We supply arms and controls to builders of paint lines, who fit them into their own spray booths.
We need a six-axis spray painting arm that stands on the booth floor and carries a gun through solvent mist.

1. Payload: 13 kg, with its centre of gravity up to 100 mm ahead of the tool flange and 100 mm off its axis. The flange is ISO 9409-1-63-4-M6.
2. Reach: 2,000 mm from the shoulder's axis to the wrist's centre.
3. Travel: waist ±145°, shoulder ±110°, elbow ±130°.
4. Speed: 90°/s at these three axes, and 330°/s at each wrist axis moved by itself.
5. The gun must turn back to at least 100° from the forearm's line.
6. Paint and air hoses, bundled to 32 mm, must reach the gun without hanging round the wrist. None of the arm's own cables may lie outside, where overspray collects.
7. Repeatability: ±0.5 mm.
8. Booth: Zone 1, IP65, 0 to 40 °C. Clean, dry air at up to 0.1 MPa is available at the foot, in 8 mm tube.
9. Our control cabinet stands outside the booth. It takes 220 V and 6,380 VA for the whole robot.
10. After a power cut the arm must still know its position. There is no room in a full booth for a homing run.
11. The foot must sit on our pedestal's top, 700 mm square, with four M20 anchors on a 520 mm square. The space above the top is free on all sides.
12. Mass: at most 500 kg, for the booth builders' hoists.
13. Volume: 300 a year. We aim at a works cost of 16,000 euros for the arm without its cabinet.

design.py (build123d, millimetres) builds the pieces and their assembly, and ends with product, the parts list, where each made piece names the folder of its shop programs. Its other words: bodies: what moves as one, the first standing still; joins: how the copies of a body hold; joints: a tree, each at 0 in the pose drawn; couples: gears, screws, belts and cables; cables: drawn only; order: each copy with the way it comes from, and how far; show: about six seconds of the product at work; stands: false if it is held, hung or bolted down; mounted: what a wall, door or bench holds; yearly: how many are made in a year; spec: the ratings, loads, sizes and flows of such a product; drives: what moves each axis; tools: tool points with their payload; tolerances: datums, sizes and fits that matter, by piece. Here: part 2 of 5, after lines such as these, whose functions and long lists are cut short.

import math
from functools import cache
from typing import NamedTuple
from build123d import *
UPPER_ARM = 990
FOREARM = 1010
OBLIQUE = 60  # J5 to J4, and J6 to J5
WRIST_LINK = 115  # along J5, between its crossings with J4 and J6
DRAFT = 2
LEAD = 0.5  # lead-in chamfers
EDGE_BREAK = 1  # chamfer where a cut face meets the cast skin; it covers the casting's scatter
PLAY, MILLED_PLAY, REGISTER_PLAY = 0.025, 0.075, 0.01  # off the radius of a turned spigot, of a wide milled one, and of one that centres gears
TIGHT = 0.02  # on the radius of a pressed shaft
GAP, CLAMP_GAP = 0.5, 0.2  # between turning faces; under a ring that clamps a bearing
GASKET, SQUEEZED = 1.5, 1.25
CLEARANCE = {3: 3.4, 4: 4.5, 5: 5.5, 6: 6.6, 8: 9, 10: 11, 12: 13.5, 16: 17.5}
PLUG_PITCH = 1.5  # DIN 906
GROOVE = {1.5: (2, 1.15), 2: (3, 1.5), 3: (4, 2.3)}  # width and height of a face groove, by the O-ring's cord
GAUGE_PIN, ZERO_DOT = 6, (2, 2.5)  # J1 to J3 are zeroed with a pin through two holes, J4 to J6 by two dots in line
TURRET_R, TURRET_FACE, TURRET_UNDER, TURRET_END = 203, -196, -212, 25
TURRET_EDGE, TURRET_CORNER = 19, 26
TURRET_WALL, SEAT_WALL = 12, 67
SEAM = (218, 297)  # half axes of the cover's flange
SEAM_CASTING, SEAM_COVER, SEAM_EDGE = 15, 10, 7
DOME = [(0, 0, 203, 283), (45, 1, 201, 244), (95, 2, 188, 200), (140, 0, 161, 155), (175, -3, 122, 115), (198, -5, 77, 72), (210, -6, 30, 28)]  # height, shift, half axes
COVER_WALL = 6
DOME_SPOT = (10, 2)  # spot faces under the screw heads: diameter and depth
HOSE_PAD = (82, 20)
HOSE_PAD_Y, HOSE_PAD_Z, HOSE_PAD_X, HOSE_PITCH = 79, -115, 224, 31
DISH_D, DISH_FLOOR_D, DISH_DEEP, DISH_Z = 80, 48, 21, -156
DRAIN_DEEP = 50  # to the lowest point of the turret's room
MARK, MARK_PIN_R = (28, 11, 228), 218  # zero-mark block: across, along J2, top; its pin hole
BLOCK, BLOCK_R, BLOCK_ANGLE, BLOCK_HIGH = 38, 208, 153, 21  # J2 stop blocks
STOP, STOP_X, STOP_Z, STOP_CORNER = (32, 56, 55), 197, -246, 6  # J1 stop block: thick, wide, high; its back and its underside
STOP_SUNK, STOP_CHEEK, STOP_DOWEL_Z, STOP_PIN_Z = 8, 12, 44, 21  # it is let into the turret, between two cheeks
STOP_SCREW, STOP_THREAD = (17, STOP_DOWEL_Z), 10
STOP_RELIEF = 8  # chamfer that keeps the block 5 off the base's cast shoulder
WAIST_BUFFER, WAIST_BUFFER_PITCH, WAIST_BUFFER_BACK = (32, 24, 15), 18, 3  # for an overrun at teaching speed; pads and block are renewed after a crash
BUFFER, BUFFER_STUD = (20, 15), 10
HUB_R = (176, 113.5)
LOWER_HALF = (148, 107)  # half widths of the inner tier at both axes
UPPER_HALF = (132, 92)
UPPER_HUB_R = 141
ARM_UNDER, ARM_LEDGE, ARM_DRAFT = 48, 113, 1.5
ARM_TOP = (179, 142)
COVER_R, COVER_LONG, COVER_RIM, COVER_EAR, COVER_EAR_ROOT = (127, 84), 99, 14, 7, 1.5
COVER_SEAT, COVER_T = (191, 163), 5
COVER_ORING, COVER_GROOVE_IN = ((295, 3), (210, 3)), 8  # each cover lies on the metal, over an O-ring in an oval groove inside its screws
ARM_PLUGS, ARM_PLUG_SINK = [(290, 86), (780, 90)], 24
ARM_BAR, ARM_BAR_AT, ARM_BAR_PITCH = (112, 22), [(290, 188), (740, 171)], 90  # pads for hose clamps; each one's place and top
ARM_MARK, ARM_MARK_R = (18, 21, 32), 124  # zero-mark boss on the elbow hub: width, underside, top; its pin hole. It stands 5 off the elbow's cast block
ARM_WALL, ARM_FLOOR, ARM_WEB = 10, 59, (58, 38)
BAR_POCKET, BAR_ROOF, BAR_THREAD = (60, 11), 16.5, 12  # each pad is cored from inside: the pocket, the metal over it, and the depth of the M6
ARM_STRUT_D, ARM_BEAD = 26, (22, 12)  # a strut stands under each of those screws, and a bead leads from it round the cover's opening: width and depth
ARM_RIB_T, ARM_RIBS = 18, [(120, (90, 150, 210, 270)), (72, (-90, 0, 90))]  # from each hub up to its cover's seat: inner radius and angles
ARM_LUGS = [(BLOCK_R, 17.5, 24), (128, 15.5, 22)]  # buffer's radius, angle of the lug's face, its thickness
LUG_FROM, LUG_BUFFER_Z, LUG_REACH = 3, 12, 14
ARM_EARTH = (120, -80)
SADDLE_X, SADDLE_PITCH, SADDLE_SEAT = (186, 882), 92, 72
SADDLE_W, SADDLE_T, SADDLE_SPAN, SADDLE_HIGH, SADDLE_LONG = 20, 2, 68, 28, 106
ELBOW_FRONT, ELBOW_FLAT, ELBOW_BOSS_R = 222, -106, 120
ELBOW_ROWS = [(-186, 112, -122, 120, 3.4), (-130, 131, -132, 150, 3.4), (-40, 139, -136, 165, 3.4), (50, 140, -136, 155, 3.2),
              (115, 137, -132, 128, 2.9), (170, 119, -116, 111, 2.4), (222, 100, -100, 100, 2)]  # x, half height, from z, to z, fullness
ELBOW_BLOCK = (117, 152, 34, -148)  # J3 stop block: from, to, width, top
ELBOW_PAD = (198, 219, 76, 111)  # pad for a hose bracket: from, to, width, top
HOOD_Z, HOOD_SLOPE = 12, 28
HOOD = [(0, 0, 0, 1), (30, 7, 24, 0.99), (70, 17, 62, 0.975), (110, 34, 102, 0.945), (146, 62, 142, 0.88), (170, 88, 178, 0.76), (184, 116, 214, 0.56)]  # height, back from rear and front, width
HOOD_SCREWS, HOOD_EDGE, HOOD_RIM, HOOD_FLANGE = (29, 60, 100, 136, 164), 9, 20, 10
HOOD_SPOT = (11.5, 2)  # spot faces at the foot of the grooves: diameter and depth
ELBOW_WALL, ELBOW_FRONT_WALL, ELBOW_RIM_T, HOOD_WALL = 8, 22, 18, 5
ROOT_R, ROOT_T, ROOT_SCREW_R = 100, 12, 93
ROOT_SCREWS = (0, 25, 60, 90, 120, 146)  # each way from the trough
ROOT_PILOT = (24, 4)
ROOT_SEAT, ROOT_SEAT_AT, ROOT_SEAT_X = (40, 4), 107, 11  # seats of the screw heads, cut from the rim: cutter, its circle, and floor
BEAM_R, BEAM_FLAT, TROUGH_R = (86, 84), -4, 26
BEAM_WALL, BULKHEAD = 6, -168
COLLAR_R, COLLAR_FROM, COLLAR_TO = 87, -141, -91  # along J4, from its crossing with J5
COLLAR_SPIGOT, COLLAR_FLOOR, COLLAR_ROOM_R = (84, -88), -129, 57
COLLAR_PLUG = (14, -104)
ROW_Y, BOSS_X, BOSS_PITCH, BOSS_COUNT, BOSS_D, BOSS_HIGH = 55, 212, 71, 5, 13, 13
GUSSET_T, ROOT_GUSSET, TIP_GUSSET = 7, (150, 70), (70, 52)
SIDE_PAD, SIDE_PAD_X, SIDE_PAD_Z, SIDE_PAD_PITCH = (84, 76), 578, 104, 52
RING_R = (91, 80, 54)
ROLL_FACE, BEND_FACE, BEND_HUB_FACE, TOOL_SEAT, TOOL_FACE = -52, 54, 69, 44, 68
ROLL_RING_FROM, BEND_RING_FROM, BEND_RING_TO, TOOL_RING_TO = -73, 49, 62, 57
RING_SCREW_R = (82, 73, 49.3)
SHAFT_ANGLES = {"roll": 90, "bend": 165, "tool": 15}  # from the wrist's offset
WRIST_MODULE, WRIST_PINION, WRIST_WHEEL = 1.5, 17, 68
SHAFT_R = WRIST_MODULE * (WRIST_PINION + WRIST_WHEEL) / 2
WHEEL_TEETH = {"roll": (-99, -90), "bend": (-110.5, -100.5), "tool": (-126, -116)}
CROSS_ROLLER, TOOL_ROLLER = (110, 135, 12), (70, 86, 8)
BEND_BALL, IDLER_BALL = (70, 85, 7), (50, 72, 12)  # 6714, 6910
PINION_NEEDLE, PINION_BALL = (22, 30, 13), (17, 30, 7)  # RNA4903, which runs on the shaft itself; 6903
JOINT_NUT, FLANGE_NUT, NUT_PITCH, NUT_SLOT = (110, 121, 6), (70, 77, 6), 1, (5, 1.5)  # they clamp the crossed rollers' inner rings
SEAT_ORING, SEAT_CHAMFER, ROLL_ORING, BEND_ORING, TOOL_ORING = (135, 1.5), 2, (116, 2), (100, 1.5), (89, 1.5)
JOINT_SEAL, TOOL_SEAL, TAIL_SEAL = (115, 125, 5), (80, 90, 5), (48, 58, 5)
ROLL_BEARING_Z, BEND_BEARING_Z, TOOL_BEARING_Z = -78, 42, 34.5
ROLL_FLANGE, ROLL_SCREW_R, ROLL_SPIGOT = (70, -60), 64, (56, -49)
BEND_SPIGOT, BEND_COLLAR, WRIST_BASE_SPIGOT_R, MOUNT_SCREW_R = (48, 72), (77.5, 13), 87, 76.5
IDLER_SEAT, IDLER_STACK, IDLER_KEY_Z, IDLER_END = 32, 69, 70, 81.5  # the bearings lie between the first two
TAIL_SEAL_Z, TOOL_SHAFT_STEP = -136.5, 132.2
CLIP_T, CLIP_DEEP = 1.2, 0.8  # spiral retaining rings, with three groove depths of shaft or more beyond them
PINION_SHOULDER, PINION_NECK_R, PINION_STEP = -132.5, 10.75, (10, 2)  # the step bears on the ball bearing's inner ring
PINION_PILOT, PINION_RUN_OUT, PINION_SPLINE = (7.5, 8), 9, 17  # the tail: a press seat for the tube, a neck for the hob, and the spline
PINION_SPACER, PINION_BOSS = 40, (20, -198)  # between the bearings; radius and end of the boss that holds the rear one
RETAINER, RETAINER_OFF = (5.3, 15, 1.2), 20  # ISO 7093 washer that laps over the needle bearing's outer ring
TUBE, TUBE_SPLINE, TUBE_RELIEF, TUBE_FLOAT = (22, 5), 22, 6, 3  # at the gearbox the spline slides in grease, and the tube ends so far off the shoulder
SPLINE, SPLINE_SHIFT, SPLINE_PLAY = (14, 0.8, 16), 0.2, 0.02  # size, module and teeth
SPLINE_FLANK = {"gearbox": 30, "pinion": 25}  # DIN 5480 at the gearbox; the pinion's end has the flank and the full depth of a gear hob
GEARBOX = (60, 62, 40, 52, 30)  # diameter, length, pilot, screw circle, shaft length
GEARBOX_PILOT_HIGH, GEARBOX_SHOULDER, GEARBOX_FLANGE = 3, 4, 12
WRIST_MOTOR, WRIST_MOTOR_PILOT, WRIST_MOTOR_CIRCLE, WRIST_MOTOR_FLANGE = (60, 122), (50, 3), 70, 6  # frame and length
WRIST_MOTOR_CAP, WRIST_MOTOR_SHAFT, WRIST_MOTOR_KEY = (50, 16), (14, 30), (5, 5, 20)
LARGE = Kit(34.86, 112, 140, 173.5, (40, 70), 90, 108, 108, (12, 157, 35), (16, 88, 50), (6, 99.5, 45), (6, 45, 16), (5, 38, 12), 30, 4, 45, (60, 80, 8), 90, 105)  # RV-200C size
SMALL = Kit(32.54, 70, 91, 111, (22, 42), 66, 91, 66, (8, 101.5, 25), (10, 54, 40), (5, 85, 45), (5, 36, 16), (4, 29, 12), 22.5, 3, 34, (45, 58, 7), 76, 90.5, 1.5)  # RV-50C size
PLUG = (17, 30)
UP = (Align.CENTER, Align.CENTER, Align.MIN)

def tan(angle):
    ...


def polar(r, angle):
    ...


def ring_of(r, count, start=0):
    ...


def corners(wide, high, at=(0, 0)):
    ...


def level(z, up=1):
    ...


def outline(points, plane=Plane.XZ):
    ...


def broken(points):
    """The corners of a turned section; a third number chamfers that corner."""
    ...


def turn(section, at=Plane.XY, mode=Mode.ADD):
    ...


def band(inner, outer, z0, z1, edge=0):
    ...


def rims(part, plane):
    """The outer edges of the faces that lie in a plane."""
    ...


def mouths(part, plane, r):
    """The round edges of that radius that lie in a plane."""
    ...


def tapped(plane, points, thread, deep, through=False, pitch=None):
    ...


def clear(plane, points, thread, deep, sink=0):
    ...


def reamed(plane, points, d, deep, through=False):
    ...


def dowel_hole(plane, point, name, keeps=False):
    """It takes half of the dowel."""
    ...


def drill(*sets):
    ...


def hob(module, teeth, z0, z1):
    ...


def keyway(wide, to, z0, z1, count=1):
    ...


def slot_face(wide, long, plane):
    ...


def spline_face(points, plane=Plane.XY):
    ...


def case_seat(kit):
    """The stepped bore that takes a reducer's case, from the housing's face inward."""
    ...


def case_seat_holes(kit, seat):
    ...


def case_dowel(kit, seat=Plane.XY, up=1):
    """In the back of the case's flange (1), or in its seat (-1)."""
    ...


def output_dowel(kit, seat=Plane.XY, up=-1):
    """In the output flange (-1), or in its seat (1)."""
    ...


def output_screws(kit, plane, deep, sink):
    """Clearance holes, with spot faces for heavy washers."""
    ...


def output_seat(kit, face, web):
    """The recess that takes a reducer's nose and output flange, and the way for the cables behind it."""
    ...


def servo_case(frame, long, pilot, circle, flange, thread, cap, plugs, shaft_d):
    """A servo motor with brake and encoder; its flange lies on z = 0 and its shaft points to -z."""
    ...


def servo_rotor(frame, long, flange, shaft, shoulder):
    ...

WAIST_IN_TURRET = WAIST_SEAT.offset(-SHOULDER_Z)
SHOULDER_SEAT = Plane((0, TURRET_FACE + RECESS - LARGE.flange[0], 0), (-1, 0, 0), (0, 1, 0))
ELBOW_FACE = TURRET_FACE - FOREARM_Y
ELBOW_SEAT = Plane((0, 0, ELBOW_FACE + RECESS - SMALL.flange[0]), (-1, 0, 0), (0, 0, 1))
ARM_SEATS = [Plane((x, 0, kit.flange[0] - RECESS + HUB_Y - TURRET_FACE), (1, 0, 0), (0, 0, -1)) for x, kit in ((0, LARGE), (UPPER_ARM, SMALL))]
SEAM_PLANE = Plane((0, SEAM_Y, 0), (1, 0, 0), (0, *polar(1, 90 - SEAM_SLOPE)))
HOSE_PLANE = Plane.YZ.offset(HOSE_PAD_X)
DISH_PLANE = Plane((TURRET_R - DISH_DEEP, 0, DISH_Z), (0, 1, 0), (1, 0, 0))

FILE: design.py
STOP_PLANE = Plane((STOP_X, 0, STOP_Z), (0, 1, 0), (1, 0, 0))


def turret_body(wall=0, seat=0, edge=TURRET_EDGE, corner=TURRET_CORNER):
    """An arch about J2 with a round end, or the room inside it."""
    r, under = TURRET_R - wall, TURRET_UNDER + seat
    with BuildPart() as body:
        with BuildSketch(Plane.XZ.offset(-TURRET_END)) as arch:
            with BuildLine():
                Polyline((-r, 0), (-r, under), (r, under), (r, 0))
                ThreePointArc((r, 0), (0, r), (-r, 0))
            make_face()
            fillet(arch.vertices().group_by(Axis.Y)[0], corner)
        extrude(amount=TURRET_END - TURRET_FACE - seat)
        fillet(body.faces().sort_by(Axis.Y)[0].edges(), edge)
        end = arch.sketch.faces()[0].split(Plane.YZ).split(Plane.XY, Keep.BOTTOM)
        revolve(end, Axis((0, TURRET_END, 0), (0, 0, 1)), 180)
    return body.part


def stop_blocks(lift=0):
    with BuildSketch(Plane.XZ.offset(BLOCK_HIGH - TURRET_FACE + lift)) as blocks:
        with PolarLocations(BLOCK_R, 2, 90 + BLOCK_ANGLE, 4 * (180 - BLOCK_ANGLE)):
            RectangleRounded(BLOCK, BLOCK, 3)
    return blocks.sketch


@cache
def turret_skin():
    with BuildPart() as turret:
        add(turret_body())
        split(bisect_by=SEAM_PLANE.offset(-1), keep=Keep.BOTTOM)
        with BuildSketch(SEAM_PLANE):
            Ellipse(*SEAM)
        extrude(amount=-SEAM_CASTING)
        with BuildSketch(HOSE_PLANE):  # pads for hose brackets
            with Locations((-HOSE_PAD_Y, HOSE_PAD_Z), (HOSE_PAD_Y, HOSE_PAD_Z)):
                SlotOverall(*HOSE_PAD, rotation=90)
        extrude(amount=-36, taper=-11)
        split(bisect_by=SEAM_PLANE, keep=Keep.BOTTOM)
        with BuildSketch(STOP_PLANE.offset(STOP_SUNK)):  # boss for the J1 stop, blended into the rounded edge
            RectangleRounded(STOP[1] + 2 * STOP_CHEEK, STOP[2] + 2, 3, align=(Align.CENTER, Align.MIN))
        extrude(amount=-30, taper=-25)
        turn([(0, 0), (DISH_FLOOR_D / 2, 0), (DISH_D - DISH_FLOOR_D / 2, 2 * DISH_DEEP), (0, 2 * DISH_DEEP)], DISH_PLANE, Mode.SUBTRACT)
        with BuildSketch(Plane.XY.offset(MARK[2])):
            with Locations((0, TURRET_FACE - 2)):
                RectangleRounded(MARK[0], MARK[1], 3, align=(Align.CENTER, Align.MIN))
        extrude(amount=-50)
        extrude(stop_blocks(), -BLOCK_HIGH - 18, taper=-5)
        split(bisect_by=Plane.XY.offset(TURRET_UNDER))
    return turret.part


@cache
def turret_room():
    with BuildPart() as room:
        add(turret_body(TURRET_WALL, SEAT_WALL, 6, 8))
        turn([(0, -6), (DISH_FLOOR_D / 2 + 6, -6), (DISH_D / 2 + 12, DISH_DEEP - 4), (0, DISH_DEEP - 4)], DISH_PLANE, Mode.SUBTRACT)
    return room.part


def seam_points():
    return [((SEAM[0] - SEAM_EDGE) * x, (SEAM[1] - SEAM_EDGE) * y) for x, y in ring_of(1, 12, 15)]


def turret_holes():
    return {"waist": case_seat_holes(LARGE, WAIST_IN_TURRET), "shoulder": case_seat_holes(LARGE, SHOULDER_SEAT),
            "seam": tapped(SEAM_PLANE, seam_points(), 5, 10),
            "hose pads": tapped(HOSE_PLANE, [(y, HOSE_PAD_Z + k * HOSE_PITCH) for y in (HOSE_PAD_Y, -HOSE_PAD_Y) for k in (-1, 0, 1)], 8, 13),
            "waist dowel": case_dowel(LARGE, WAIST_IN_TURRET, -1), "shoulder dowel": case_dowel(LARGE, SHOULDER_SEAT, -1),
            "stop": tapped(STOP_PLANE, stop_block_holes()["screws"].points, STOP_THREAD, 15.5), "stop dowel": dowel_hole(STOP_PLANE, (0, STOP_DOWEL_Z), "Stop"),
            "zero": reamed(Plane.XZ.offset(2 - TURRET_FACE), [(0, MARK_PIN_R)], GAUGE_PIN, MARK[1], True),
            "drain": tapped(DISH_PLANE, [(0, 0)], 12, 13, pitch=PLUG_PITCH)._replace(deep=DRAIN_DEEP)}


def stop_face(play=0, corner=STOP_CORNER):
    """The stop block's outline, or its pocket's."""
    with BuildSketch() as face:
        Rectangle(STOP[1] + 2 * play, STOP[2] + play, align=(Align.CENTER, Align.MIN))
        fillet(face.vertices().group_by(Axis.Y)[-1], corner)
    return face.sketch


@cache
def make_turret():
    with BuildPart() as turret:
        add(turret_skin())
        chamfer(rims(turret, SEAM_PLANE), EDGE_BREAK)
        add(turret_room(), mode=Mode.SUBTRACT)
        turn(case_seat(LARGE), WAIST_IN_TURRET, Mode.SUBTRACT)
        turn(case_seat(LARGE), SHOULDER_SEAT, Mode.SUBTRACT)
        extrude(STOP_PLANE * stop_face(MILLED_PLAY, STOP_CORNER - 0.5), STOP_SUNK + 1, mode=Mode.SUBTRACT)
        drill(*turret_holes().values())
    return turret.part


def dome_body(wall=0):
    with BuildPart() as dome:
        for high, shift, across, along in DOME:
            part = (high / DOME[-1][0]) ** 2
            with BuildSketch(Plane.XY.offset(high - wall * part + (-1 if wall and not high else 1))):
                with Locations((0, shift)):
                    Ellipse(across - wall * (1.05 - 0.6 * part), along - wall * (1.45 - part))
        loft()
    return dome.part


@cache
def turret_cover_skin():
    with BuildPart() as cover:
        for high in (0, SEAM_COVER):
            with BuildSketch(Plane.XY.offset(high)):
                Ellipse(SEAM[0] - high * tan(DRAFT), SEAM[1] - high * tan(DRAFT))
        loft()
        add(dome_body())
    return cover.part


def turret_cover_holes():
    return [clear(level(SEAM_COVER), seam_points(), 5, SEAM_COVER)._replace(sink=DOME_SPOT)]


@cache
def make_turret_cover():
    with BuildPart() as cover:
        add(turret_cover_skin())
        chamfer(rims(cover, Plane.XY), EDGE_BREAK)
        add(dome_body(COVER_WALL), mode=Mode.SUBTRACT)
        drill(*turret_cover_holes())
    return cover.part


@cache
def make_turret_gasket():
    with BuildPart() as gasket:
        with BuildSketch():
            Ellipse(SEAM[0] - 0.5, SEAM[1] - 0.5)
            Ellipse(SEAM[0] - 20, SEAM[1] - 23, mode=Mode.SUBTRACT)
            with Locations(*seam_points()):
                Circle(CLEARANCE[5] / 2, mode=Mode.SUBTRACT)
        extrude(amount=GASKET)
    return gasket.part


STOP_SIDES = [Plane((way * STOP[1] / 2, WAIST_BUFFER[0] / 2, STOP[0] - WAIST_BUFFER[1] / 2), (0, 1, 0), (way, 0, 0)) for way in (1, -1)]


def stop_block_holes():
    """In the block's own axes: x across, y up, z out from the turret."""
    return {"screws": clear(level(STOP[0]), [(way * STOP_SCREW[0], STOP_SCREW[1]) for way in (1, -1)], STOP_THREAD, STOP[0], STOP_THREAD),
            "zero": reamed(level(STOP[0]), [(0, STOP_PIN_Z)], GAUGE_PIN, STOP[0], True), "dowel": dowel_hole(level(0, -1), (0, -STOP_DOWEL_Z), "Stop", keeps=True),
            **{f"buffer {k + 1}": tapped(side, ring_of(WAIST_BUFFER_PITCH / 2, 2), 4, 11) for k, side in enumerate(STOP_SIDES)}}


@cache
def make_stop_block():
    with BuildPart() as block:
        extrude(stop_face(), STOP[0])
        chamfer(block.edges().filter_by(Axis.X).group_by(Axis.Z)[0].sort_by(Axis.Y)[0], STOP_RELIEF)
        drill(*stop_block_holes().values())
    return block.part


# ================================================================ upper arm
def taper_face(half, hub=0, blend=0, inset=0, z=0):
    """The upper arm's outline: two round ends joined by straight sides, with a wider hub at the shoulder."""
    a, b = half[0] - inset, half[1] - inset
    lean = math.degrees(math.asin((a - b) / UPPER_ARM))
    (x0, y0), (x1, y1) = polar(a, 90 - lean), polar(b, 90 - lean)
    with BuildSketch(Plane.XY.offset(z)) as face:
        Polygon((x0, -y0), (UPPER_ARM + x1, -y1), (UPPER_ARM + x1, y1), (x0, y0), align=None)
        Circle(hub - inset)
        with Locations((UPPER_ARM, 0)):
            Circle(b)
        fillet([v for v in face.vertices() if 20 < v.X < hub and abs(v.Y) > 50], blend)
    return face.sketch.faces()[0]


ARM_TOP_PLANE = Plane((0, 0, ARM_TOP[0]), z_dir=(ARM_TOP[0] - ARM_TOP[1], 0, UPPER_ARM))
COVER_X = (COVER_LONG / 2, UPPER_ARM - COVER_LONG / 2)


def cover_plane(end):
    return Plane((COVER_X[end], 0, COVER_SEAT[end]))


def cover_points(end):
    """Screw places of the shoulder (0) or elbow (1) cover, from its middle."""
    r, half = COVER_R[end], COVER_LONG / 2
    tips = corners(COVER_LONG + 2 * polar(r, 30)[0], 2 * polar(r, 30)[1]) if end == 0 else [(half + r, 0), (-half - r, 0)]
    return tips + corners(COVER_LONG, 2 * r)


def cover_face(end):
    with BuildSketch() as face:
        SlotCenterToCenter(COVER_LONG, 2 * COVER_R[end])
        with Locations(*cover_points(end)):
            Circle(COVER_EAR)
            Circle(CLEARANCE[6] / 2, mode=Mode.SUBTRACT)
        fillet(face.face().outer_wire().vertices(), COVER_EAR_ROOT)
    return face.sketch


def cover_groove(end, off=0):
    """The oval that a cover's O-ring follows, or one that lies so far outside it."""
    with BuildSketch() as oval:
        SlotCenterToCenter(COVER_LONG, 2 * (COVER_R[end] - COVER_GROOVE_IN + off))
    return oval.sketch


def lug_planes(end):
    """The faces that carry the buffers of J2 (0) or J3 (1)."""
    r, angle, _ = ARM_LUGS[end]
    return [Plane((UPPER_ARM * end + polar(r, a)[0], polar(r, a)[1], LUG_BUFFER_Z), (0, 0, 1), (*polar(way, a + 90), 0)) for way in (1, -1) for a in [180 * end + way * angle]]


@cache
def upper_arm_skin():
    with BuildPart() as lower:
        extrude(taper_face(LOWER_HALF, HUB_R[0], 130, z=ARM_UNDER), ARM_LEDGE - ARM_UNDER, taper=ARM_DRAFT)
        fillet(lower.edges().group_by(Axis.Z)[-1], 7)
        fillet(lower.edges().group_by(Axis.Z)[0], 12)
    with BuildPart() as upper:
        extrude(taper_face(UPPER_HALF, UPPER_HUB_R, 60, -1, ARM_LEDGE - 4), ARM_TOP[0] - ARM_LEDGE + 12, taper=ARM_DRAFT)
        split(bisect_by=ARM_TOP_PLANE, keep=Keep.BOTTOM)
        fillet(upper.faces().sort_by(Axis.Z)[-1].edges(), 13)
    with BuildPart() as arm:
        add(lower.part)
        add(upper.part)
        ledge = [f for f in arm.faces().filter_by(Plane.XY) if abs(f.center().Z - ARM_LEDGE) < 0.01][0]
        fillet(ledge.inner_wires()[0].edges(), 4)
        for end in (0, 1):
            r, joint, blend = HUB_R[end], ARM_PARTING, ((3, 10), (10, 30))[end]
            turn([(0, 0), (r - 1.5, 0), (r + 0.3, joint), (r + 0.3 - blend[0], joint + blend[1]), (0, joint + blend[1])], Plane((UPPER_ARM * end, 0, 0), (1 - 2 * end, 0, 0), (0, 0, 1)))
            with BuildSketch(cover_plane(end)):  # rim under the cover, with a rib at each screw
                SlotCenterToCenter(COVER_LONG, 2 * COVER_R[end] - 2)
            extrude(amount=-34, taper=-ARM_DRAFT)
            with BuildSketch(cover_plane(end)):
                with Locations(*cover_points(end)):
                    Circle(COVER_EAR)
            extrude(amount=ARM_LEDGE - 1 - COVER_SEAT[end], taper=-ARM_DRAFT)
            for face in lug_planes(end):  # buffer lugs, rooted in the hub
                at, _, thick = ARM_LUGS[end]
                outward, long = Vector(face.origin.X - UPPER_ARM * end, face.origin.Y) / at, at + LUG_REACH - r + 12
                with BuildSketch(Plane(face.origin - face.z_dir * thick / 2 + outward * (LUG_REACH - long / 2) + Vector(0, 0, LUG_FROM - LUG_BUFFER_Z), face.z_dir, (0, 0, 1))):
                    RectangleRounded(thick - 2 * (LUG_BUFFER_Z - LUG_FROM) * tan(ARM_DRAFT), long, 3)
                extrude(amount=ARM_UNDER + 2 - LUG_FROM, taper=-ARM_DRAFT)
        for x, top in ARM_BAR_AT:
            with BuildSketch(Plane((x, 0, top))):
                SlotOverall(*ARM_BAR, rotation=90)
            extrude(amount=-24, taper=-7)
        wide, under, top = ARM_MARK
        with BuildSketch(Plane((UPPER_ARM, wide / 2 - ARM_MARK_R, under))):
            SlotCenterToCenter(wide, wide, rotation=90)
        extrude(amount=top - under, taper=-ARM_DRAFT)
    return arm.part


ARM_PARTING = ARM_UNDER + 12


def saddle_points(x=0):
    return [(x, way * SADDLE_PITCH / 2) for way in (1, -1)]


def bar_points(x):
    return [(x, way * ARM_BAR_PITCH / 2) for way in (1, -1)]


@cache
def upper_arm_room():
    with BuildPart() as room:
        extrude(taper_face(UPPER_HALF, UPPER_HUB_R, 60, ARM_WALL + 1, ARM_FLOOR), ARM_TOP[0] - ARM_FLOOR)
        split(bisect_by=ARM_TOP_PLANE.offset(-ARM_WALL), keep=Keep.BOTTOM)
        fillet(room.faces().sort_by(Axis.Z)[-1].edges(), 7)
        extrude(taper_face(LOWER_HALF, HUB_R[0], 130, ARM_WALL + 1, ARM_FLOOR), ARM_LEDGE - ARM_WALL - ARM_FLOOR)
        for end, (x, _) in enumerate(ARM_BAR_AT):  # the melt feeds the pads and the seats through the struts and beads
            with BuildSketch(ARM_TOP_PLANE):
                with Locations((COVER_X[end], 0)):
                    SlotCenterToCenter(COVER_LONG, 2 * (COVER_R[end] - COVER_RIM + ARM_BEAD[0]))
                with Locations(*bar_points((x + COVER_X[end]) / 2)):
                    Rectangle(abs(x - COVER_X[end]), ARM_BEAD[0])
                Rectangle(UPPER_ARM, 2 * HUB_R[0], align=(Align.MIN, Align.CENTER), mode=Mode.INTERSECT)
            extrude(amount=-ARM_WALL - ARM_BEAD[1], mode=Mode.SUBTRACT)
            with BuildSketch(Plane.XY.offset(ARM_FLOOR)):
                with Locations(*bar_points(x)):
                    Circle(ARM_STRUT_D / 2)
            extrude(amount=ARM_TOP[0] - ARM_FLOOR, taper=1, mode=Mode.SUBTRACT)
            with BuildSketch(cover_plane(end).offset(4)):
                SlotCenterToCenter(COVER_LONG, 2 * (COVER_R[end] - COVER_RIM))
            extrude(amount=ARM_LEDGE - COVER_SEAT[end])
        turn([(0, ARM_WEB[1] + 1), (SMALL.output_r - 2, ARM_WEB[1] + 1), (SMALL.output_r + 6, ARM_FLOOR + 1), (0, ARM_FLOOR + 1)], Plane((UPPER_ARM, 0, 0)))
        with Locations(*[(*p, ARM_FLOOR - 1) for x in SADDLE_X for p in saddle_points(x)], (*ARM_EARTH, ARM_FLOOR - 1)):
            Cone(11, 8, SADDLE_SEAT - ARM_FLOOR + 1, align=UP, mode=Mode.SUBTRACT)
        for x, top in ARM_BAR_AT:
            with BuildSketch(Plane((x, 0, top - BAR_ROOF))):
                SlotOverall(*BAR_POCKET, rotation=90)
            extrude(amount=-2 * ARM_WALL, taper=-DRAFT)
        for end, (inner, angles) in enumerate(ARM_RIBS):  # the melt feeds the seats through these ribs
            with BuildSketch(Plane((UPPER_ARM * end, 0, ARM_WEB[end]))):
                with Locations(*[spun(a) * Pos(inner, 0) for a in angles]):
                    RectangleRounded(HUB_R[end] - inner, ARM_RIB_T, 4, align=(Align.MIN, Align.CENTER))
            extrude(amount=ARM_TOP[0] - ARM_WEB[end], mode=Mode.SUBTRACT)
    return room.part


def arm_plug_planes():
    lean = (LOWER_HALF[0] - LOWER_HALF[1]) / UPPER_ARM
    return [Plane((x, lean * x + (z - ARM_UNDER) * tan(ARM_DRAFT) - LOWER_HALF[0], z), z_dir=(lean, -1, tan(ARM_DRAFT))) for x, z in ARM_PLUGS]


def upper_arm_holes():
    holes = {"saddles": tapped(level(SADDLE_SEAT), [p for x in SADDLE_X for p in saddle_points(x)], 5, 11), "earth": tapped(level(SADDLE_SEAT), [ARM_EARTH], 6, 12),
             "shoulder zero": reamed(level(ARM_UNDER, -1), [(MARK_PIN_R, 0)], GAUGE_PIN, 6),
             "elbow zero": reamed(level(ARM_MARK[1], -1), [(UPPER_ARM, ARM_MARK_R)], GAUGE_PIN, ARM_MARK[2] - ARM_MARK[1], True)}
    for end, (name, kit) in enumerate((("shoulder", LARGE), ("elbow", SMALL))):
        holes[name] = output_screws(kit, Plane((UPPER_ARM * end, 0, ARM_WEB[end] + 1)), ARM_WEB[end] + 1 - ARM_SEATS[end].origin.Z, 1)
        holes[name + " dowel"] = output_dowel(kit, ARM_SEATS[end], 1)
        holes[name + " bar"] = tapped(level(ARM_BAR_AT[end][1]), bar_points(ARM_BAR_AT[end][0]), 6, BAR_THREAD)
        holes[name + " cover"] = tapped(cover_plane(end), cover_points(end), 6, 13)
        holes[name + " plug"] = tapped(arm_plug_planes()[end], [(0, 0)], 20, ARM_WALL + 1, True, PLUG_PITCH)._replace(countersink=ARM_PLUG_SINK)
        for k, face in enumerate(lug_planes(end)):
            holes[f"{name} buffer {k + 1}"] = tapped(face, [(0, 0)], 6, BUFFER_STUD + 2)._replace(flat=True)
    return holes


@cache
def make_upper_arm():
    with BuildPart() as arm:
        add(upper_arm_skin())
        add(upper_arm_room(), mode=Mode.SUBTRACT)
        for seat, kit, web in zip(ARM_SEATS, (LARGE, SMALL), ARM_WEB):
            turn(output_seat(kit, seat.origin.Z, web - seat.origin.Z), seat, Mode.SUBTRACT)
        for end, ring in enumerate(COVER_ORING):
            wide, deep = GROOVE[ring[1]]
            extrude(cover_plane(end) * (cover_groove(end, wide / 2) - cover_groove(end, -wide / 2)), -deep, mode=Mode.SUBTRACT)
        drill(*upper_arm_holes().values())
    return arm.part


@cache
def make_arm_cover(end):
    with BuildPart() as cover:
        extrude(cover_face(end), COVER_T)
        chamfer(rims(cover, Plane.XY) + rims(cover, level(COVER_T)), LEAD)
    return cover.part


@cache
def make_cover_o_ring(end):
    oval = cover_groove(end).wire()
    with BuildPart() as ring:
        with BuildSketch(Plane(oval @ 0, z_dir=oval % 0)):
            Circle(COVER_ORING[end][1] / 2)
        sweep(path=oval)
    return ring.part


@cache
def make_harness_saddle():
    half, t = SADDLE_SPAN / 2, SADDLE_T
    with BuildPart() as saddle:
        with BuildSketch(Plane.YZ):
            with BuildLine():
                FilletPolyline((-SADDLE_LONG / 2, t / 2), (-half - t / 2, t / 2), (-half - t / 2, SADDLE_HIGH + t / 2), (half + t / 2, SADDLE_HIGH + t / 2), (half + t / 2, t / 2), (SADDLE_LONG / 2, t / 2), radius=1.5 * t)
            trace(line_width=t)
        extrude(amount=SADDLE_W / 2, both=True)
        drill(clear(level(t), saddle_points(), 5, t))
    return saddle.part


# ================================================================ elbow
def superellipse(x, half, z0, z1, n):
    """A section of the elbow across x: 2 is an ellipse, 3 is full."""
    fine = [Vector(half * math.copysign(abs(s) ** (2 / n), s), (z1 if c < 0 else z0) * abs(c) ** (2 / n)) for c, s in ring_of(1, 1440)]
    run = [0]
    for a, b in zip(fine, fine[1:] + fine[:1]):
        run.append(run[-1] + (b - a).length)
    return spline_face([fine[min(range(1440), key=lambda i: abs(run[i] - run[-1] * k / 24))] for k in range(24)], Plane.YZ.offset(x))


@cache
def elbow_body(wall=0):
    """The elbow's sculpted body before the hood is cut off, or the room inside it."""
    with BuildPart() as body:
        loft([superellipse(x, half - 1.05 * wall, z0 + 1.05 * wall, z1 - 1.05 * wall, n) for x, half, z0, z1, n in ELBOW_ROWS])
        split(bisect_by=Plane.XY.offset(ELBOW_FLAT + 1.25 * wall))
        if wall:
            split(bisect_by=Plane.YZ.offset(ELBOW_FRONT - ELBOW_FRONT_WALL - 3), keep=Keep.BOTTOM)
            split(bisect_by=Plane.YZ.offset(ELBOW_ROWS[0][0] + wall))
    return body.part


HOOD_PLANE = Plane((0, 0, HOOD_Z), (polar(1, HOOD_SLOPE)[0], 0, polar(1, HOOD_SLOPE)[1]), (-polar(1, HOOD_SLOPE)[1], 0, polar(1, HOOD_SLOPE)[0]))

@cache
def hood_line(inset=0, count=36):
    """Points round the seam between housing and hood, in the seam's plane, with the rear corners eased."""
    wire = HOOD_PLANE.to_local_coords(elbow_body().intersect(HOOD_PLANE * Face.make_rect(900, 900)).faces()[0]).outer_wire()
    fine = [wire @ (k / 720) for k in range(720)]
    if sum(a.cross(b).Z for a, b in zip(fine, fine[1:])) < 0:
        fine.reverse()
    start = min(range(720), key=lambda k: abs(fine[k].Y) + (fine[k].X < 0) * 999)
    eased = [sum((fine[(k + start + j) % 720] for j in range(-12, 13)), Vector()) / 25 for k in range(720)]
    inward = [Vector(0, 0, 1).cross(eased[(k + 20) % 720] - eased[k - 20]).normalized() for k in range(720)]
    half = [eased[k] + inward[k] * inset for k in range(0, 361, 720 // count)]
    return [(half[0].X, 0), *[(p.X, p.Y) for p in half[1:-1]], (half[-1].X, 0), *[(p.X, -p.Y) for p in half[-2:0:-1]]]


def hood_points():
    line = hood_line(HOOD_EDGE, 360)
    near = [min(line, key=lambda p: abs(math.degrees(math.atan2(p[1], p[0])) - a)) for a in HOOD_SCREWS]
    return [(round(x), way * round(y)) for x, y in near for way in (1, -1)]


def shaft_points():
    return [polar(SHAFT_R, a) for a in SHAFT_ANGLES.values()]


FRONT_PLANE = Plane.YZ.offset(ELBOW_FRONT)
GEARBOX_X = ELBOW_FRONT - ELBOW_FRONT_WALL


def root_points(r=ROOT_SCREW_R):
    return [polar(r, way * a - 90) for a in ROOT_SCREWS for way in ((1, -1) if a else (1,))]


@cache
def elbow_skin():
    with BuildPart() as elbow:
        add(elbow_body())
        split(bisect_by=HOOD_PLANE, keep=Keep.BOTTOM)
        turn(broken([(0, ELBOW_FACE), (ELBOW_BOSS_R, ELBOW_FACE, EDGE_BREAK), (ELBOW_BOSS_R + 2, ELBOW_FLAT + 4), (0, ELBOW_FLAT + 4)]))
        start, end, wide, top = ELBOW_BLOCK
        loft([outline([(start, -y), (x, -y), (x + 1, 0), (x, y), (start, y)], Plane.XY.offset(z)) for x, y, z in ((end - 12, wide / 2, top), (end + 8, wide / 2 + 5, ELBOW_FLAT + 6))])
        start, end, wide, top = ELBOW_PAD
        ease = wide / 2 * tan(DRAFT)
        loft([outline([(start + k, 80), (end - k, 80), (end - k, top - k), (start + k, top - k)], Plane.XZ.offset(y)) for y, k in ((-wide / 2, ease), (0, 0), (wide / 2, ease))], ruled=True)
    return elbow.part


@cache
def elbow_room():
    with BuildPart() as room:
        add(elbow_body(ELBOW_WALL))
        split(bisect_by=HOOD_PLANE.offset(-ELBOW_RIM_T), keep=Keep.BOTTOM)
        loft([spline_face(hood_line(HOOD_RIM), HOOD_PLANE.offset(z)) for z in (-ELBOW_RIM_T - 1, 7)], ruled=True)
        with BuildSketch(Plane.YZ.offset(GEARBOX_X - 3)):  # room for the wrist gearboxes
            with Locations(*shaft_points()):
                Circle(GEARBOX[0] / 2 + 2.5)
        extrude(amount=-GEARBOX[1] - 20)
        top = ELBOW_SEAT.origin.Z + SMALL.rear - 1
        turn([(0, ELBOW_FACE), (ELBOW_BOSS_R + 2, ELBOW_FACE), (ELBOW_BOSS_R - 4, top), (0, top)], mode=Mode.SUBTRACT)
    return room.part


def gearbox_points():
    return [(x + p, y + q) for x, y in shaft_points() for p, q in ring_of(GEARBOX[3] / 2, 4, 45)]


def elbow_holes():
    return {"reducer": case_seat_holes(SMALL, ELBOW_SEAT), "hood": tapped(HOOD_PLANE, hood_points(), 5, 10), "forearm": tapped(FRONT_PLANE, root_points(), 6, 16),
            "gearboxes": clear(FRONT_PLANE, gearbox_points(), 5, ELBOW_FRONT_WALL + 3, 10), "reducer dowel": case_dowel(SMALL, ELBOW_SEAT, -1),
            "forearm dowel": dowel_hole(FRONT_PLANE, (0, ROOT_SCREW_R), "Forearm"), "zero": reamed(level(ELBOW_BLOCK[3], -1), [(ARM_MARK_R, 0)], GAUGE_PIN, 10)}


@cache
def make_elbow_housing():
    with BuildPart() as elbow:
        add(elbow_skin())
        add(elbow_room(), mode=Mode.SUBTRACT)
        turn(case_seat(SMALL), ELBOW_SEAT, Mode.SUBTRACT)
        turn(band(0, ROOT_PILOT[0] + PLAY, -ROOT_PILOT[1] - 1, 1), FRONT_PLANE, Mode.SUBTRACT)
        for x, y in shaft_points():
            pilot, seat = GEARBOX[2] / 2 + PLAY, GEARBOX[0] / 2 + 1
            turn([(0, 1), (pilot, 1), (pilot, -ELBOW_FRONT_WALL), (seat, -ELBOW_FRONT_WALL), (seat, -ELBOW_FRONT_WALL - 4), (0, -ELBOW_FRONT_WALL - 4)], FRONT_PLANE.shift_origin((ELBOW_FRONT, x, y)), Mode.SUBTRACT)
        drill(*elbow_holes().values())
    return elbow.part


def hood_body(wall=0):
    line = hood_line(0.5)
    rear, front, half = min(p[0] for p in line), max(p[0] for p in line), max(p[1] for p in line)
    sections = []
    for high, back, ahead, wide in HOOD:
        a, b = rear + back + 1.15 * wall, front - ahead - 1.45 * wall
        points = [(a + (x - rear) * (b - a) / (front - rear), y * (wide - 1.05 * wall / half)) for x, y in line]
        sections.append(spline_face(points, Plane.XY.offset(high - wall * (high / HOOD[-1][0]) ** 4 + bool(wall and not high))))
    with BuildPart() as body:
        loft(sections)
    return body.part


@cache
def hood_skin():
    with BuildPart() as hood:
        add(hood_body())
        for p in hood_points():  # grooves down to the screws
            out = (Vector(min(hood_line(0, 360), key=lambda q: math.dist(p, q))) - Vector(p)).normalized()
            extrude(slot_face(12, 42, Plane(Vector(*p, HOOD_FLANGE) + out * 15, out, (0, 0, 1))), 150, taper=-1.2, mode=Mode.SUBTRACT)
    return hood.part


@cache
def hood_room():
    with BuildPart() as room:
        add(hood_body(HOOD_WALL))
        split(bisect_by=Plane.XY.offset(HOOD_FLANGE - 2))
        with Locations(*hood_points()):
            Cone(6 + HOOD_WALL, 9 + HOOD_WALL, 160, align=UP, mode=Mode.SUBTRACT)
        extrude(spline_face(hood_line(HOOD_RIM + 2), Plane.XY.offset(-6)), HOOD_FLANGE + 4, dir=(0, 0, 1))
    return room.part


def hood_holes():
    return [clear(level(HOOD_FLANGE), hood_points(), 5, HOOD_FLANGE)._replace(sink=HOOD_SPOT)]


@cache
def make_elbow_hood():
    with BuildPart() as hood:
        add(hood_skin())
        add(hood_room(), mode=Mode.SUBTRACT)
        drill(*hood_holes())
    return hood.part


@cache
def make_hood_gasket():
    with BuildPart() as gasket:
        extrude(spline_face(hood_line(1)), GASKET, dir=(0, 0, 1))
        extrude(spline_face(hood_line(HOOD_RIM - 1)), GASKET, dir=(0, 0, 1), mode=Mode.SUBTRACT)
        drill(clear(level(GASKET), hood_points(), 5, GASKET))
    return gasket.part


# ================================================================ forearm
WRIST_PLANE = Plane.YZ.offset(FOREARM - ELBOW_FRONT)  # the crossing of J4 and J5, on the forearm
COLLAR_X = FOREARM - ELBOW_FRONT + COLLAR_FROM
PINION_FLOOR = PINION_SHOULDER - PINION_NEEDLE[2] - PINION_SPACER - PINION_BALL[2]
SHAFT_CLIP = (16.2, 1)  # groove and thickness, DIN 471 17


def beam_face(x, wall=0, edge=7):
    """The forearm's section: half round, with the hose trough in its flat side."""
    r = BEAM_R[0] + (BEAM_R[1] - BEAM_R[0]) * x / COLLAR_X - wall
    with BuildSketch(Plane.YZ.offset(x)) as face:
        Circle(r)
        with Locations((0, BEAM_FLAT + wall)):
            Rectangle(3 * r, 2 * r, align=(Align.CENTER, Align.MAX), mode=Mode.SUBTRACT)
        Circle(TROUGH_R + wall, mode=Mode.SUBTRACT)
        fillet([v for v in face.vertices() if abs(v.Y - BEAM_FLAT - wall) < 0.01], edge - wall / 2)
    return face.sketch.faces()[0]


def boss_points():
    return [(BOSS_X + k * BOSS_PITCH, y) for k in range(BOSS_COUNT) for y in (ROW_Y, -ROW_Y)]


@cache
def forearm_skin():
    spigot, face = COLLAR_SPIGOT[0] - REGISTER_PLAY, COLLAR_SPIGOT[1]
    with BuildPart() as arm:
        loft([beam_face(2), beam_face(COLLAR_X + 6)], ruled=True)
        pilot = ROOT_PILOT[0]
        turn(broken([(0, -ROOT_PILOT[1]), (pilot, -ROOT_PILOT[1], LEAD), (pilot, 0), (ROOT_R, 0), (ROOT_R, ROOT_T - 0.5, 1.5), (0, ROOT_T + 3)]), Plane.YZ)
        turn(broken([(0, COLLAR_FROM - 2), (COLLAR_R, COLLAR_FROM + 1, 1.5), (COLLAR_R, COLLAR_TO), (spigot, COLLAR_TO), (spigot, face, LEAD), (0, face)]), WRIST_PLANE)
        for y in (ROW_Y, -ROW_Y):
            for x, way, (long, high) in ((ROOT_T - 2, 1, ROOT_GUSSET), (COLLAR_X + 3, -1, TIP_GUSSET)):
                with BuildPart(mode=Mode.PRIVATE) as gusset:
                    with BuildSketch(Plane.XZ.offset(y)):
                        with BuildLine():
                            Polyline((x + way * 8, BEAM_FLAT - high), (x, BEAM_FLAT - high), (x, BEAM_FLAT + 3), (x + way * long, BEAM_FLAT + 3), (x + way * long, BEAM_FLAT + 1))
                            ThreePointArc((x + way * long, BEAM_FLAT + 1), (x + way * long * 0.45, BEAM_FLAT - high * 0.36), (x + way * 8, BEAM_FLAT - high))
                        make_face()
                    extrude(amount=GUSSET_T, both=True)
                    root, tip = GUSSET_T / 2 + 1, GUSSET_T / 2 + 1 - 80 * tan(1.5)
                    extrude(outline([(-y - root, 0), (-y + root, 0), (-y + tip, -80), (-y - tip, -80)], Plane.YZ), 2 * COLLAR_X, both=True, mode=Mode.INTERSECT)
                add(gusset.part)
        with BuildSketch(Plane.XY.offset(BEAM_FLAT - BOSS_HIGH)):  # bosses for hose clamps
            with Locations(*boss_points()):
                Circle(BOSS_D / 2)
        extrude(amount=BOSS_HIGH + 2, taper=-9)
        with BuildSketch(Plane((SIDE_PAD_X, 0, SIDE_PAD_Z))):  # pad for a valve bracket
            RectangleRounded(*SIDE_PAD, 10)
        extrude(amount=-33, taper=-5)
    return arm.part


@cache
def forearm_room():
    with BuildPart() as room:
        loft([beam_face(-12, BEAM_WALL), beam_face(FOREARM - ELBOW_FRONT + BULKHEAD, BEAM_WALL)], ruled=True)
        with BuildSketch(WRIST_PLANE.offset(PINION_BOSS[1])):
            with Locations(*shaft_points()):
                Circle(PINION_BOSS[0])
        extrude(amount=BULKHEAD - PINION_BOSS[1], mode=Mode.SUBTRACT)
    return room.part


def collar_room():
    return [(0, COLLAR_FLOOR), (COLLAR_ROOM_R, COLLAR_FLOOR), (COLLAR_ROOM_R, COLLAR_SPIGOT[1] + 6), (0, COLLAR_SPIGOT[1] + 6)]


def pinion_seat():
    """Steps of the bore for a pinion shaft: radius, and how far it goes."""
    return [(PINION_BALL[1] / 2 + 1, COLLAR_FLOOR), (PINION_BALL[1] / 2, PINION_FLOOR - 0.1), (TUBE[0] / 2 + 1.5, PINION_BOSS[1] - 1)]


def stepped(steps, top):
    return [(0, top), *[p for (r, z), above in zip(steps, [top] + [z for _, z in steps]) for p in ((r, above), (r, z))], (0, steps[-1][1])]


def tail_seat():
    return [(TAIL_SEAL[1] / 2, TAIL_SEAL_Z), (TAIL_SEAL[0] / 2 + 1, COLLAR_FROM - 4)]


def forearm_holes():
    side = Plane(WRIST_PLANE.from_local_coords((*polar(COLLAR_R, COLLAR_PLUG[0]), COLLAR_PLUG[1])), z_dir=(0, *polar(1, COLLAR_PLUG[0])))
    return {"root": clear(Plane.YZ.offset(ROOT_SEAT_X), root_points(), 6, ROOT_SEAT_X),
            "dowel": dowel_hole(Plane((0, 0, 0), (0, 1, 0), (-1, 0, 0)), (0, -ROOT_SCREW_R), "Forearm", keeps=True),
            "retainers": tapped(WRIST_PLANE.offset(PINION_SHOULDER), [polar(SHAFT_R - RETAINER_OFF, a) for a in SHAFT_ANGLES.values()], 5, 11),
            "wrist": tapped(WRIST_PLANE.offset(COLLAR_SPIGOT[1]), ring_of(MOUNT_SCREW_R, 6), 6, 15),
            "bosses": tapped(level(BEAM_FLAT - BOSS_HIGH, -1), boss_points(), 6, 10),
            "pads": tapped(level(SIDE_PAD_Z), corners(SIDE_PAD_PITCH, SIDE_PAD_PITCH, (SIDE_PAD_X, 0)), 8, 13),
            "plug": tapped(side, [(0, 0)], 12, COLLAR_R - SHAFT_R - pinion_seat()[0][0] + 1, True, PLUG_PITCH)}


@cache
def make_forearm():
    with BuildPart() as arm:
        add(forearm_skin())
        chamfer(mouths(arm, Plane.YZ, ROOT_R), EDGE_BREAK)
        chamfer(mouths(arm, WRIST_PLANE.offset(COLLAR_TO), COLLAR_R), LEAD)
        add(forearm_room(), mode=Mode.SUBTRACT)
        turn(collar_room(), WRIST_PLANE, Mode.SUBTRACT)
        turn(stepped(tail_seat(), COLLAR_FLOOR + 1), WRIST_PLANE, Mode.SUBTRACT)
        for p in shaft_points():
            axis = WRIST_PLANE.shift_origin(WRIST_PLANE.from_local_coords(p))
            turn(stepped(pinion_seat(), COLLAR_SPIGOT[1] + 1), axis, Mode.SUBTRACT)
        with BuildSketch(WRIST_PLANE.offset(PINION_SHOULDER)):  # recesses for the retaining washers
            with Locations(*forearm_holes()["retainers"].points):
                Circle(RETAINER[1] / 2 + GAP)
        extrude(amount=COLLAR_FLOOR - PINION_SHOULDER, mode=Mode.SUBTRACT)
        with BuildSketch(Plane.YZ.offset(ROOT_SEAT_X)):
            with Locations(*root_points(ROOT_SEAT_AT)):
                Circle(ROOT_SEAT[0] / 2)
        extrude(amount=ROOT_SEAT[1], mode=Mode.SUBTRACT)
        drill(*forearm_holes().values())
    return arm.part


# ================================================================ wrist drives and tubes
TUBE_FROM = GEARBOX_X + GEARBOX_SHOULDER + TUBE_FLOAT  # along the elbow's x
TAIL_Z = PINION_FLOOR - 2.5  # shoulder behind a pinion shaft's circlip
TAIL_END = TAIL_Z - PINION_PILOT[1] - PINION_RUN_OUT - PINION_SPLINE
TUBE_LONG = FOREARM + TAIL_Z - TUBE_FROM  # pressed home on its pinion shaft
TUBE_SOCKET = PINION_PILOT[1] + PINION_RUN_OUT
TUBE_SPLINES = {"gearbox": (0, TUBE_SPLINE), "pinion": (TUBE_LONG - TUBE_SOCKET - PINION_SPLINE - 1, TUBE_LONG - TUBE_SOCKET)}
SPLINE_R, SPLINE_PITCH_R = SPLINE[0] / 2, SPLINE[1] * SPLINE[2] / 2
SPLINE_TIP_R, SPLINE_BORE_R, SPLINE_ROOT_R = (SPLINE_R - k * SPLINE[1] for k in (0.1, 1, 1.1))
HOBBED_TIP_R, HOBBED_ROOT_R = (SPLINE_PITCH_R + SPLINE[1] * (SPLINE_SHIFT + k) for k in (1, -1.25))
WRIST_PLUGS = [Plane((-(WRIST_MOTOR[0] + PLUG[0]) / 2 + 2, way * (PLUG[0] + 1) / 2, WRIST_MOTOR[1] / 2)) for way in (1, -1)]


def spline_sides(end, root, tip, play=0):
    """Three points on each involute flank of a spline, in turn round it; a tooth of the shaft lies on +x."""
    angle = SPLINE_FLANK[end]
    base, thick = polar(SPLINE_PITCH_R, angle)[0], SPLINE[1] * (math.pi / 2 + 2 * SPLINE_SHIFT * tan(angle)) + play
    rolls = [(r, math.acos(min(base / r, 1))) for r in (root, (root + tip) / 2, tip)]
    side = [(r, math.degrees(thick / (2 * SPLINE_PITCH_R) + tan(angle) - math.tan(roll) + roll) - angle) for r, roll in rolls]
    return [[polar(r, 360 * k / SPLINE[2] - way * half) for r, half in side[::way]] for k in range(SPLINE[2]) for way in (1, -1)]


def spline_section(z, end, *radii):
    sides = spline_sides(end, *radii)
    return level(z) * Face(Wire([edge for a, b in zip(sides, sides[1:] + sides[:1]) for edge in (Edge.make_three_point_arc(*a), Edge.make_line(a[-1], b[0]))]))


HUB_SPLINE = {end: (SPLINE_BORE_R - 0.1, tip + 0.1 * SPLINE[1], SPLINE_PLAY) for end, tip in (("gearbox", SPLINE_TIP_R), ("pinion", HOBBED_TIP_R))}


def cut_spline(end, root, tip, z0, z1):
    """Outside teeth, on a blank of their tips' size."""
    extrude(level(z0) * Face(Wire.make_circle(tip + 0.5)) - spline_section(z0, end, root, tip + 0.1), z1 - z0, dir=(0, 0, 1), mode=Mode.SUBTRACT)


def gearbox_holes():
    return [tapped(level(0), ring_of(GEARBOX[3] / 2, 4, 45), 5, 10), tapped(level(-GEARBOX[1], -1), ring_of(WRIST_MOTOR_CIRCLE / 2, 4, 45), 4, 8)]


@cache
def make_gearbox_case():
    """Its mounting face lies on z = 0 and its shaft points to +z."""
    r, rear, shaft = GEARBOX[0] / 2, -GEARBOX[1], SPLINE_R + 1.6
    with BuildPart() as case:
        with BuildSketch(level(rear)):
            RectangleRounded(WRIST_MOTOR[0], WRIST_MOTOR[0], WRIST_MOTOR[0] / 11)
        extrude(amount=GEARBOX_FLANGE)
        turn(broken([(0, rear + 1), (r - 0.1, rear + 1), (r - 0.1, 0, LEAD), (GEARBOX[2] / 2, 0), (GEARBOX[2] / 2, GEARBOX_PILOT_HIGH, LEAD), (0, GEARBOX_PILOT_HIGH)]))
        pilot = WRIST_MOTOR_PILOT[0] / 2 + PLAY
        turn([(0, rear), (pilot, rear), (pilot, rear + 3.5), (12.1, rear + 3.5), (12.1, rear + 8), (18.1, rear + 8), (18.1, -14), (shaft, -14), (shaft, GEARBOX_PILOT_HIGH), (0, GEARBOX_PILOT_HIGH)], mode=Mode.SUBTRACT)
        drill(*gearbox_holes())
    return case.part


@cache
def make_gearbox_output():
    with BuildPart() as shaft:
        turn(broken([(0, -30), (18, -30), (18, -14.1), (SPLINE_R + 1.5, -14.1), (SPLINE_R + 1.5, GEARBOX_SHOULDER), (SPLINE_TIP_R, GEARBOX_SHOULDER), (SPLINE_TIP_R, GEARBOX[4], LEAD), (0, GEARBOX[4])]))
        cut_spline("gearbox", SPLINE_ROOT_R, SPLINE_TIP_R, GEARBOX_SHOULDER, GEARBOX[4] + 1)
    return shaft.part


@cache
def make_gearbox_input():
    """The sun gear's hub, keyed to the motor's shaft."""
    rear, bore = -GEARBOX[1], WRIST_MOTOR_SHAFT[0] / 2
    with BuildPart() as hub:
        turn([(bore, rear + 4), (12, rear + 4), (12, rear + 8.1), (18, rear + 8.1), (18, -30.1), (0, -30.1), (0, rear + WRIST_MOTOR_SHAFT[1] + 1), (bore, rear + WRIST_MOTOR_SHAFT[1] + 1)])
        keyway(WRIST_MOTOR_KEY[0], bore + 2.3, rear, rear + WRIST_MOTOR_SHAFT[1] + 1)
    return hub.part


@cache
def make_wrist_motor_case():
    return servo_case(*WRIST_MOTOR, WRIST_MOTOR_PILOT, WRIST_MOTOR_CIRCLE, WRIST_MOTOR_FLANGE, 4, WRIST_MOTOR_CAP, WRIST_PLUGS, WRIST_MOTOR_SHAFT[0])


@cache
def make_wrist_motor_rotor():
    with BuildPart() as rotor:
        add(servo_rotor(*WRIST_MOTOR, WRIST_MOTOR_FLANGE, WRIST_MOTOR_SHAFT, WRIST_MOTOR_PILOT[1]))
        extrude(slot_face(WRIST_MOTOR_KEY[0] - 0.05, WRIST_MOTOR_KEY[2], Plane((WRIST_MOTOR_SHAFT[0] / 2 - 3, 0, 12 - WRIST_MOTOR_SHAFT[1]), (0, 0, 1), (1, 0, 0))), WRIST_MOTOR_KEY[1])  # the key, as supplied
    return rotor.part


def drive_tube_section():
    r, bore, (_, front), (rear, floor) = TUBE[0] / 2, TUBE[0] / 2 - TUBE[1], *TUBE_SPLINES.values()
    front, rear = front + TUBE_RELIEF, rear - TUBE_RELIEF
    return broken([(SPLINE_BORE_R, 0, 1), (r, 0, LEAD), (r, TUBE_LONG, LEAD), (PINION_PILOT[0], TUBE_LONG, 0.3), (PINION_PILOT[0], floor), (SPLINE_BORE_R, floor, LEAD),
                   (SPLINE_BORE_R, rear), (bore, rear), (bore, front), (SPLINE_BORE_R, front)])


TUBE_GROOVES = [band(SPLINE_BORE_R - 1, HUB_SPLINE[end][1] + 0.2, z, z + TUBE_RELIEF) for end, z in (("gearbox", TUBE_SPLINE), ("pinion", TUBE_SPLINES["pinion"][0] - TUBE_RELIEF))]  # the broach runs out in these


@cache
def make_drive_tube():
    with BuildPart() as tube:
        turn(drive_tube_section())
        for relief, (end, (z0, z1)) in zip(TUBE_GROOVES, TUBE_SPLINES.items()):
            turn(relief, mode=Mode.SUBTRACT)
            extrude(spline_section(z0, end, *HUB_SPLINE[end]), z1 - z0, dir=(0, 0, 1), mode=Mode.SUBTRACT)
    return tube.part


def pinion_teeth(axis):
    return WHEEL_TEETH[axis][0] - GAP, WHEEL_TEETH[axis][1] + GAP


PINION_TIP_R, RACE_R, PINION_BALL_TO = WRIST_MODULE * (WRIST_PINION + 2) / 2, PINION_NEEDLE[0] / 2, PINION_FLOOR + PINION_BALL[2]


def pinion_shaft_section(axis):
    (z0, z1), journal, pilot, seat, (step, long) = pinion_teeth(axis), PINION_BALL[0] / 2, PINION_PILOT[0] + TIGHT, TAIL_Z - PINION_PILOT[1], PINION_STEP
    return broken([(0, TAIL_END), (HOBBED_TIP_R, TAIL_END, LEAD), (HOBBED_TIP_R, seat - 0.5), (pilot, seat + 0.5), (pilot, TAIL_Z), (journal, TAIL_Z, 0.2), (journal, PINION_BALL_TO), (step, PINION_BALL_TO),
                   (RACE_R, PINION_BALL_TO + long), (RACE_R, z0), (PINION_TIP_R, z0, LEAD), (PINION_TIP_R, z1, LEAD), (0, z1)])


def pinion_grooves(axis):
    """The necks in which the two hobs run out, and the circlip's groove."""
    return [band(HOBBED_ROOT_R - 0.06, SPLINE_R + 1, TAIL_END + PINION_SPLINE, TAIL_Z - PINION_PILOT[1]), band(PINION_NECK_R, PINION_TIP_R, PINION_SHOULDER, pinion_teeth(axis)[0]),
            band(SHAFT_CLIP[0] / 2, PINION_BALL[0] / 2 + 1, PINION_FLOOR - SHAFT_CLIP[1] - 0.1, PINION_FLOOR)]


@cache
def make_pinion_shaft(axis):
    with BuildPart() as shaft:
        turn(pinion_shaft_section(axis))
        for neck in pinion_grooves(axis):
            turn(neck, mode=Mode.SUBTRACT)
        cut_spline("pinion", HOBBED_ROOT_R, HOBBED_TIP_R, TAIL_END - 1, TAIL_END + PINION_SPLINE + 1)
        hob(WRIST_MODULE, WRIST_PINION, *pinion_teeth(axis))
    return shaft.part


def spacer_section(place):
    """Between the outer rings of a pinion's bearings, or between the inner rings of the idler's, where it is faced to take up their end play."""
    outside, bore = PINION_BALL[1] / 2, IDLER_BALL[0] / 2
    return band(*{"outer": (outside - 2, outside - 0.05, 0, PINION_SPACER), "idler": (bore + 0.05, bore + 2.5, 0, IDLER_STACK - IDLER_SEAT - 2 * IDLER_BALL[2])}[place], 0.3)


@cache
def make_spacer(place):
    with BuildPart() as spacer:
        turn(spacer_section(place))
    return spacer.part


# ================================================================ wrist
BEND = Rot(0, OBLIQUE, 0)
TOOL = Pos(0, 0, WRIST_LINK) * Rot(0, -OBLIQUE, 0)
WHEEL_TIP_R = WRIST_MODULE * (WRIST_WHEEL + 2) / 2
ROLL_BEARING_TO = ROLL_BEARING_Z + CROSS_ROLLER[2]
TOOL_BEARING_TO = TOOL_BEARING_Z + TOOL_ROLLER[2]
JOURNAL_R, SEAT_R = CROSS_ROLLER[0] / 2, CROSS_ROLLER[1] / 2
NECK_SEAL_R, SEAL_BORE_R = JOINT_SEAL[0] / 2, JOINT_SEAL[1] / 2
ROLL_LEG, BEND_LEG = -ROLL_FACE, TOOL_SEAT  # from a crossing to where the bend begins


def clip_groove(r, z):
    return band(r - CLIP_DEEP, r + 1, z, z + CLIP_T + 0.1)


def thread_relief(nut, face):
    """The groove in which a nut's thread runs out, at the bearing's face."""
    return band(nut[0] / 2 - CLIP_DEEP, nut[0] / 2 + 1, face - NUT_PITCH, face + NUT_PITCH)


def ring_nut_section(nut):
    return band(nut[0] / 2, nut[1] / 2, 0, nut[2], 0.3)


def socket_slots(top, across):
    with BuildSketch(level(top)) as slots:
        for angle in (0, 90):
            Rectangle(2 * across, NUT_SLOT[0], rotation=angle)
    extrude(slots.sketch, -NUT_SLOT[1], mode=Mode.SUBTRACT)


@cache
def make_ring_nut(nut):
    """It bears with z = 0, and has four slots for a socket."""
    with BuildPart() as ring:
        turn(ring_nut_section(nut))
        socket_slots(nut[2], nut[1])
    return ring.part


def bend_planes(leg, parts, way=1):
    """Sections round a bend that turns from z toward x, about its crossing."""
    centre = way * leg / tan(OBLIQUE / 2)
    return [Pos(centre, 0, -leg) * Rot(0, way * OBLIQUE * k, 0) * Pos(-centre, 0, 0) * Rot(0, 0, 90 - 90 * way) for k in parts]


def bent(face, leg, way=1):
    return Solid.revolve(bend_planes(leg, [0], way)[0] * face, OBLIQUE, Axis((way * leg / tan(OBLIQUE / 2), 0, -leg), (0, way, 0)))


def disc(r):
    return Face(Wire.make_circle(r))


def bend_room(radii, leg, way=1):
    """The room in a wrist housing, about its crossing: two halves, each open straight from its face."""
    mitre = Plane(Rot(0, way * OBLIQUE / 2, 0))
    with BuildPart() as half:
        add(bent(disc(radii[0]), leg, way))
        turn(band(0, radii[1], -leg - 1, leg), Plane.XY.rotated((0, 0, 90 - 90 * way)), Mode.INTERSECT)
        turn(band(0, radii[1], -leg - 6, -leg), Plane.XY.rotated((0, 0, 90 - 90 * way)))
        split(bisect_by=mitre, keep=Keep.BOTTOM)
    return [half.part, half.part.mirror(mitre)]


def plug_plane(plug, r, leg, way=1):
    return Plane(bend_planes(leg, [plug[0] / OBLIQUE], way)[0] * Rot(0, 0, plug[1]) * Plane.YZ.offset(r).location)


def wrist_base_section():
    rear, front = COLLAR_SPIGOT[1], ROLL_BEARING_TO - CLAMP_GAP
    return broken([(SEAT_R - 3.5, rear, LEAD), (COLLAR_SPIGOT[0], rear), (COLLAR_SPIGOT[0], COLLAR_TO + CLAMP_GAP, LEAD), (RING_R[0], COLLAR_TO + CLAMP_GAP, LEAD), (RING_R[0], ROLL_RING_FROM, LEAD),
                   (WRIST_BASE_SPIGOT_R - PLAY, ROLL_RING_FROM), (WRIST_BASE_SPIGOT_R - PLAY, front, LEAD), (SEAT_R, front, SEAT_CHAMFER), (SEAT_R, ROLL_BEARING_Z), (SEAT_R - 3.5, ROLL_BEARING_Z)])


def wrist_base_holes():
    front = ROLL_BEARING_TO - CLAMP_GAP
    return [clear(level(front), ring_of(MOUNT_SCREW_R, 6), 6, front - COLLAR_SPIGOT[1], 10), tapped(level(front), ring_of(RING_SCREW_R[0], 12, 15), 5, 12)]


@cache
def make_wrist_base():
    with BuildPart() as base:
        turn(wrist_base_section())
        drill(*wrist_base_holes())
    return base.part


def roll_ring_section():
    rear, front, floor = ROLL_RING_FROM + CLAMP_GAP, ROLL_FACE - GAP, ROLL_FLANGE[1] - GAP
    return broken([(SEAL_BORE_R, ROLL_BEARING_TO), (WRIST_BASE_SPIGOT_R, ROLL_BEARING_TO), (WRIST_BASE_SPIGOT_R, rear, LEAD), (RING_R[0], rear, LEAD), (RING_R[0], front, 1.5),
                   (ROLL_FLANGE[0] + GAP, front, LEAD), (ROLL_FLANGE[0] + GAP, floor), (SEAL_BORE_R, floor, LEAD)])
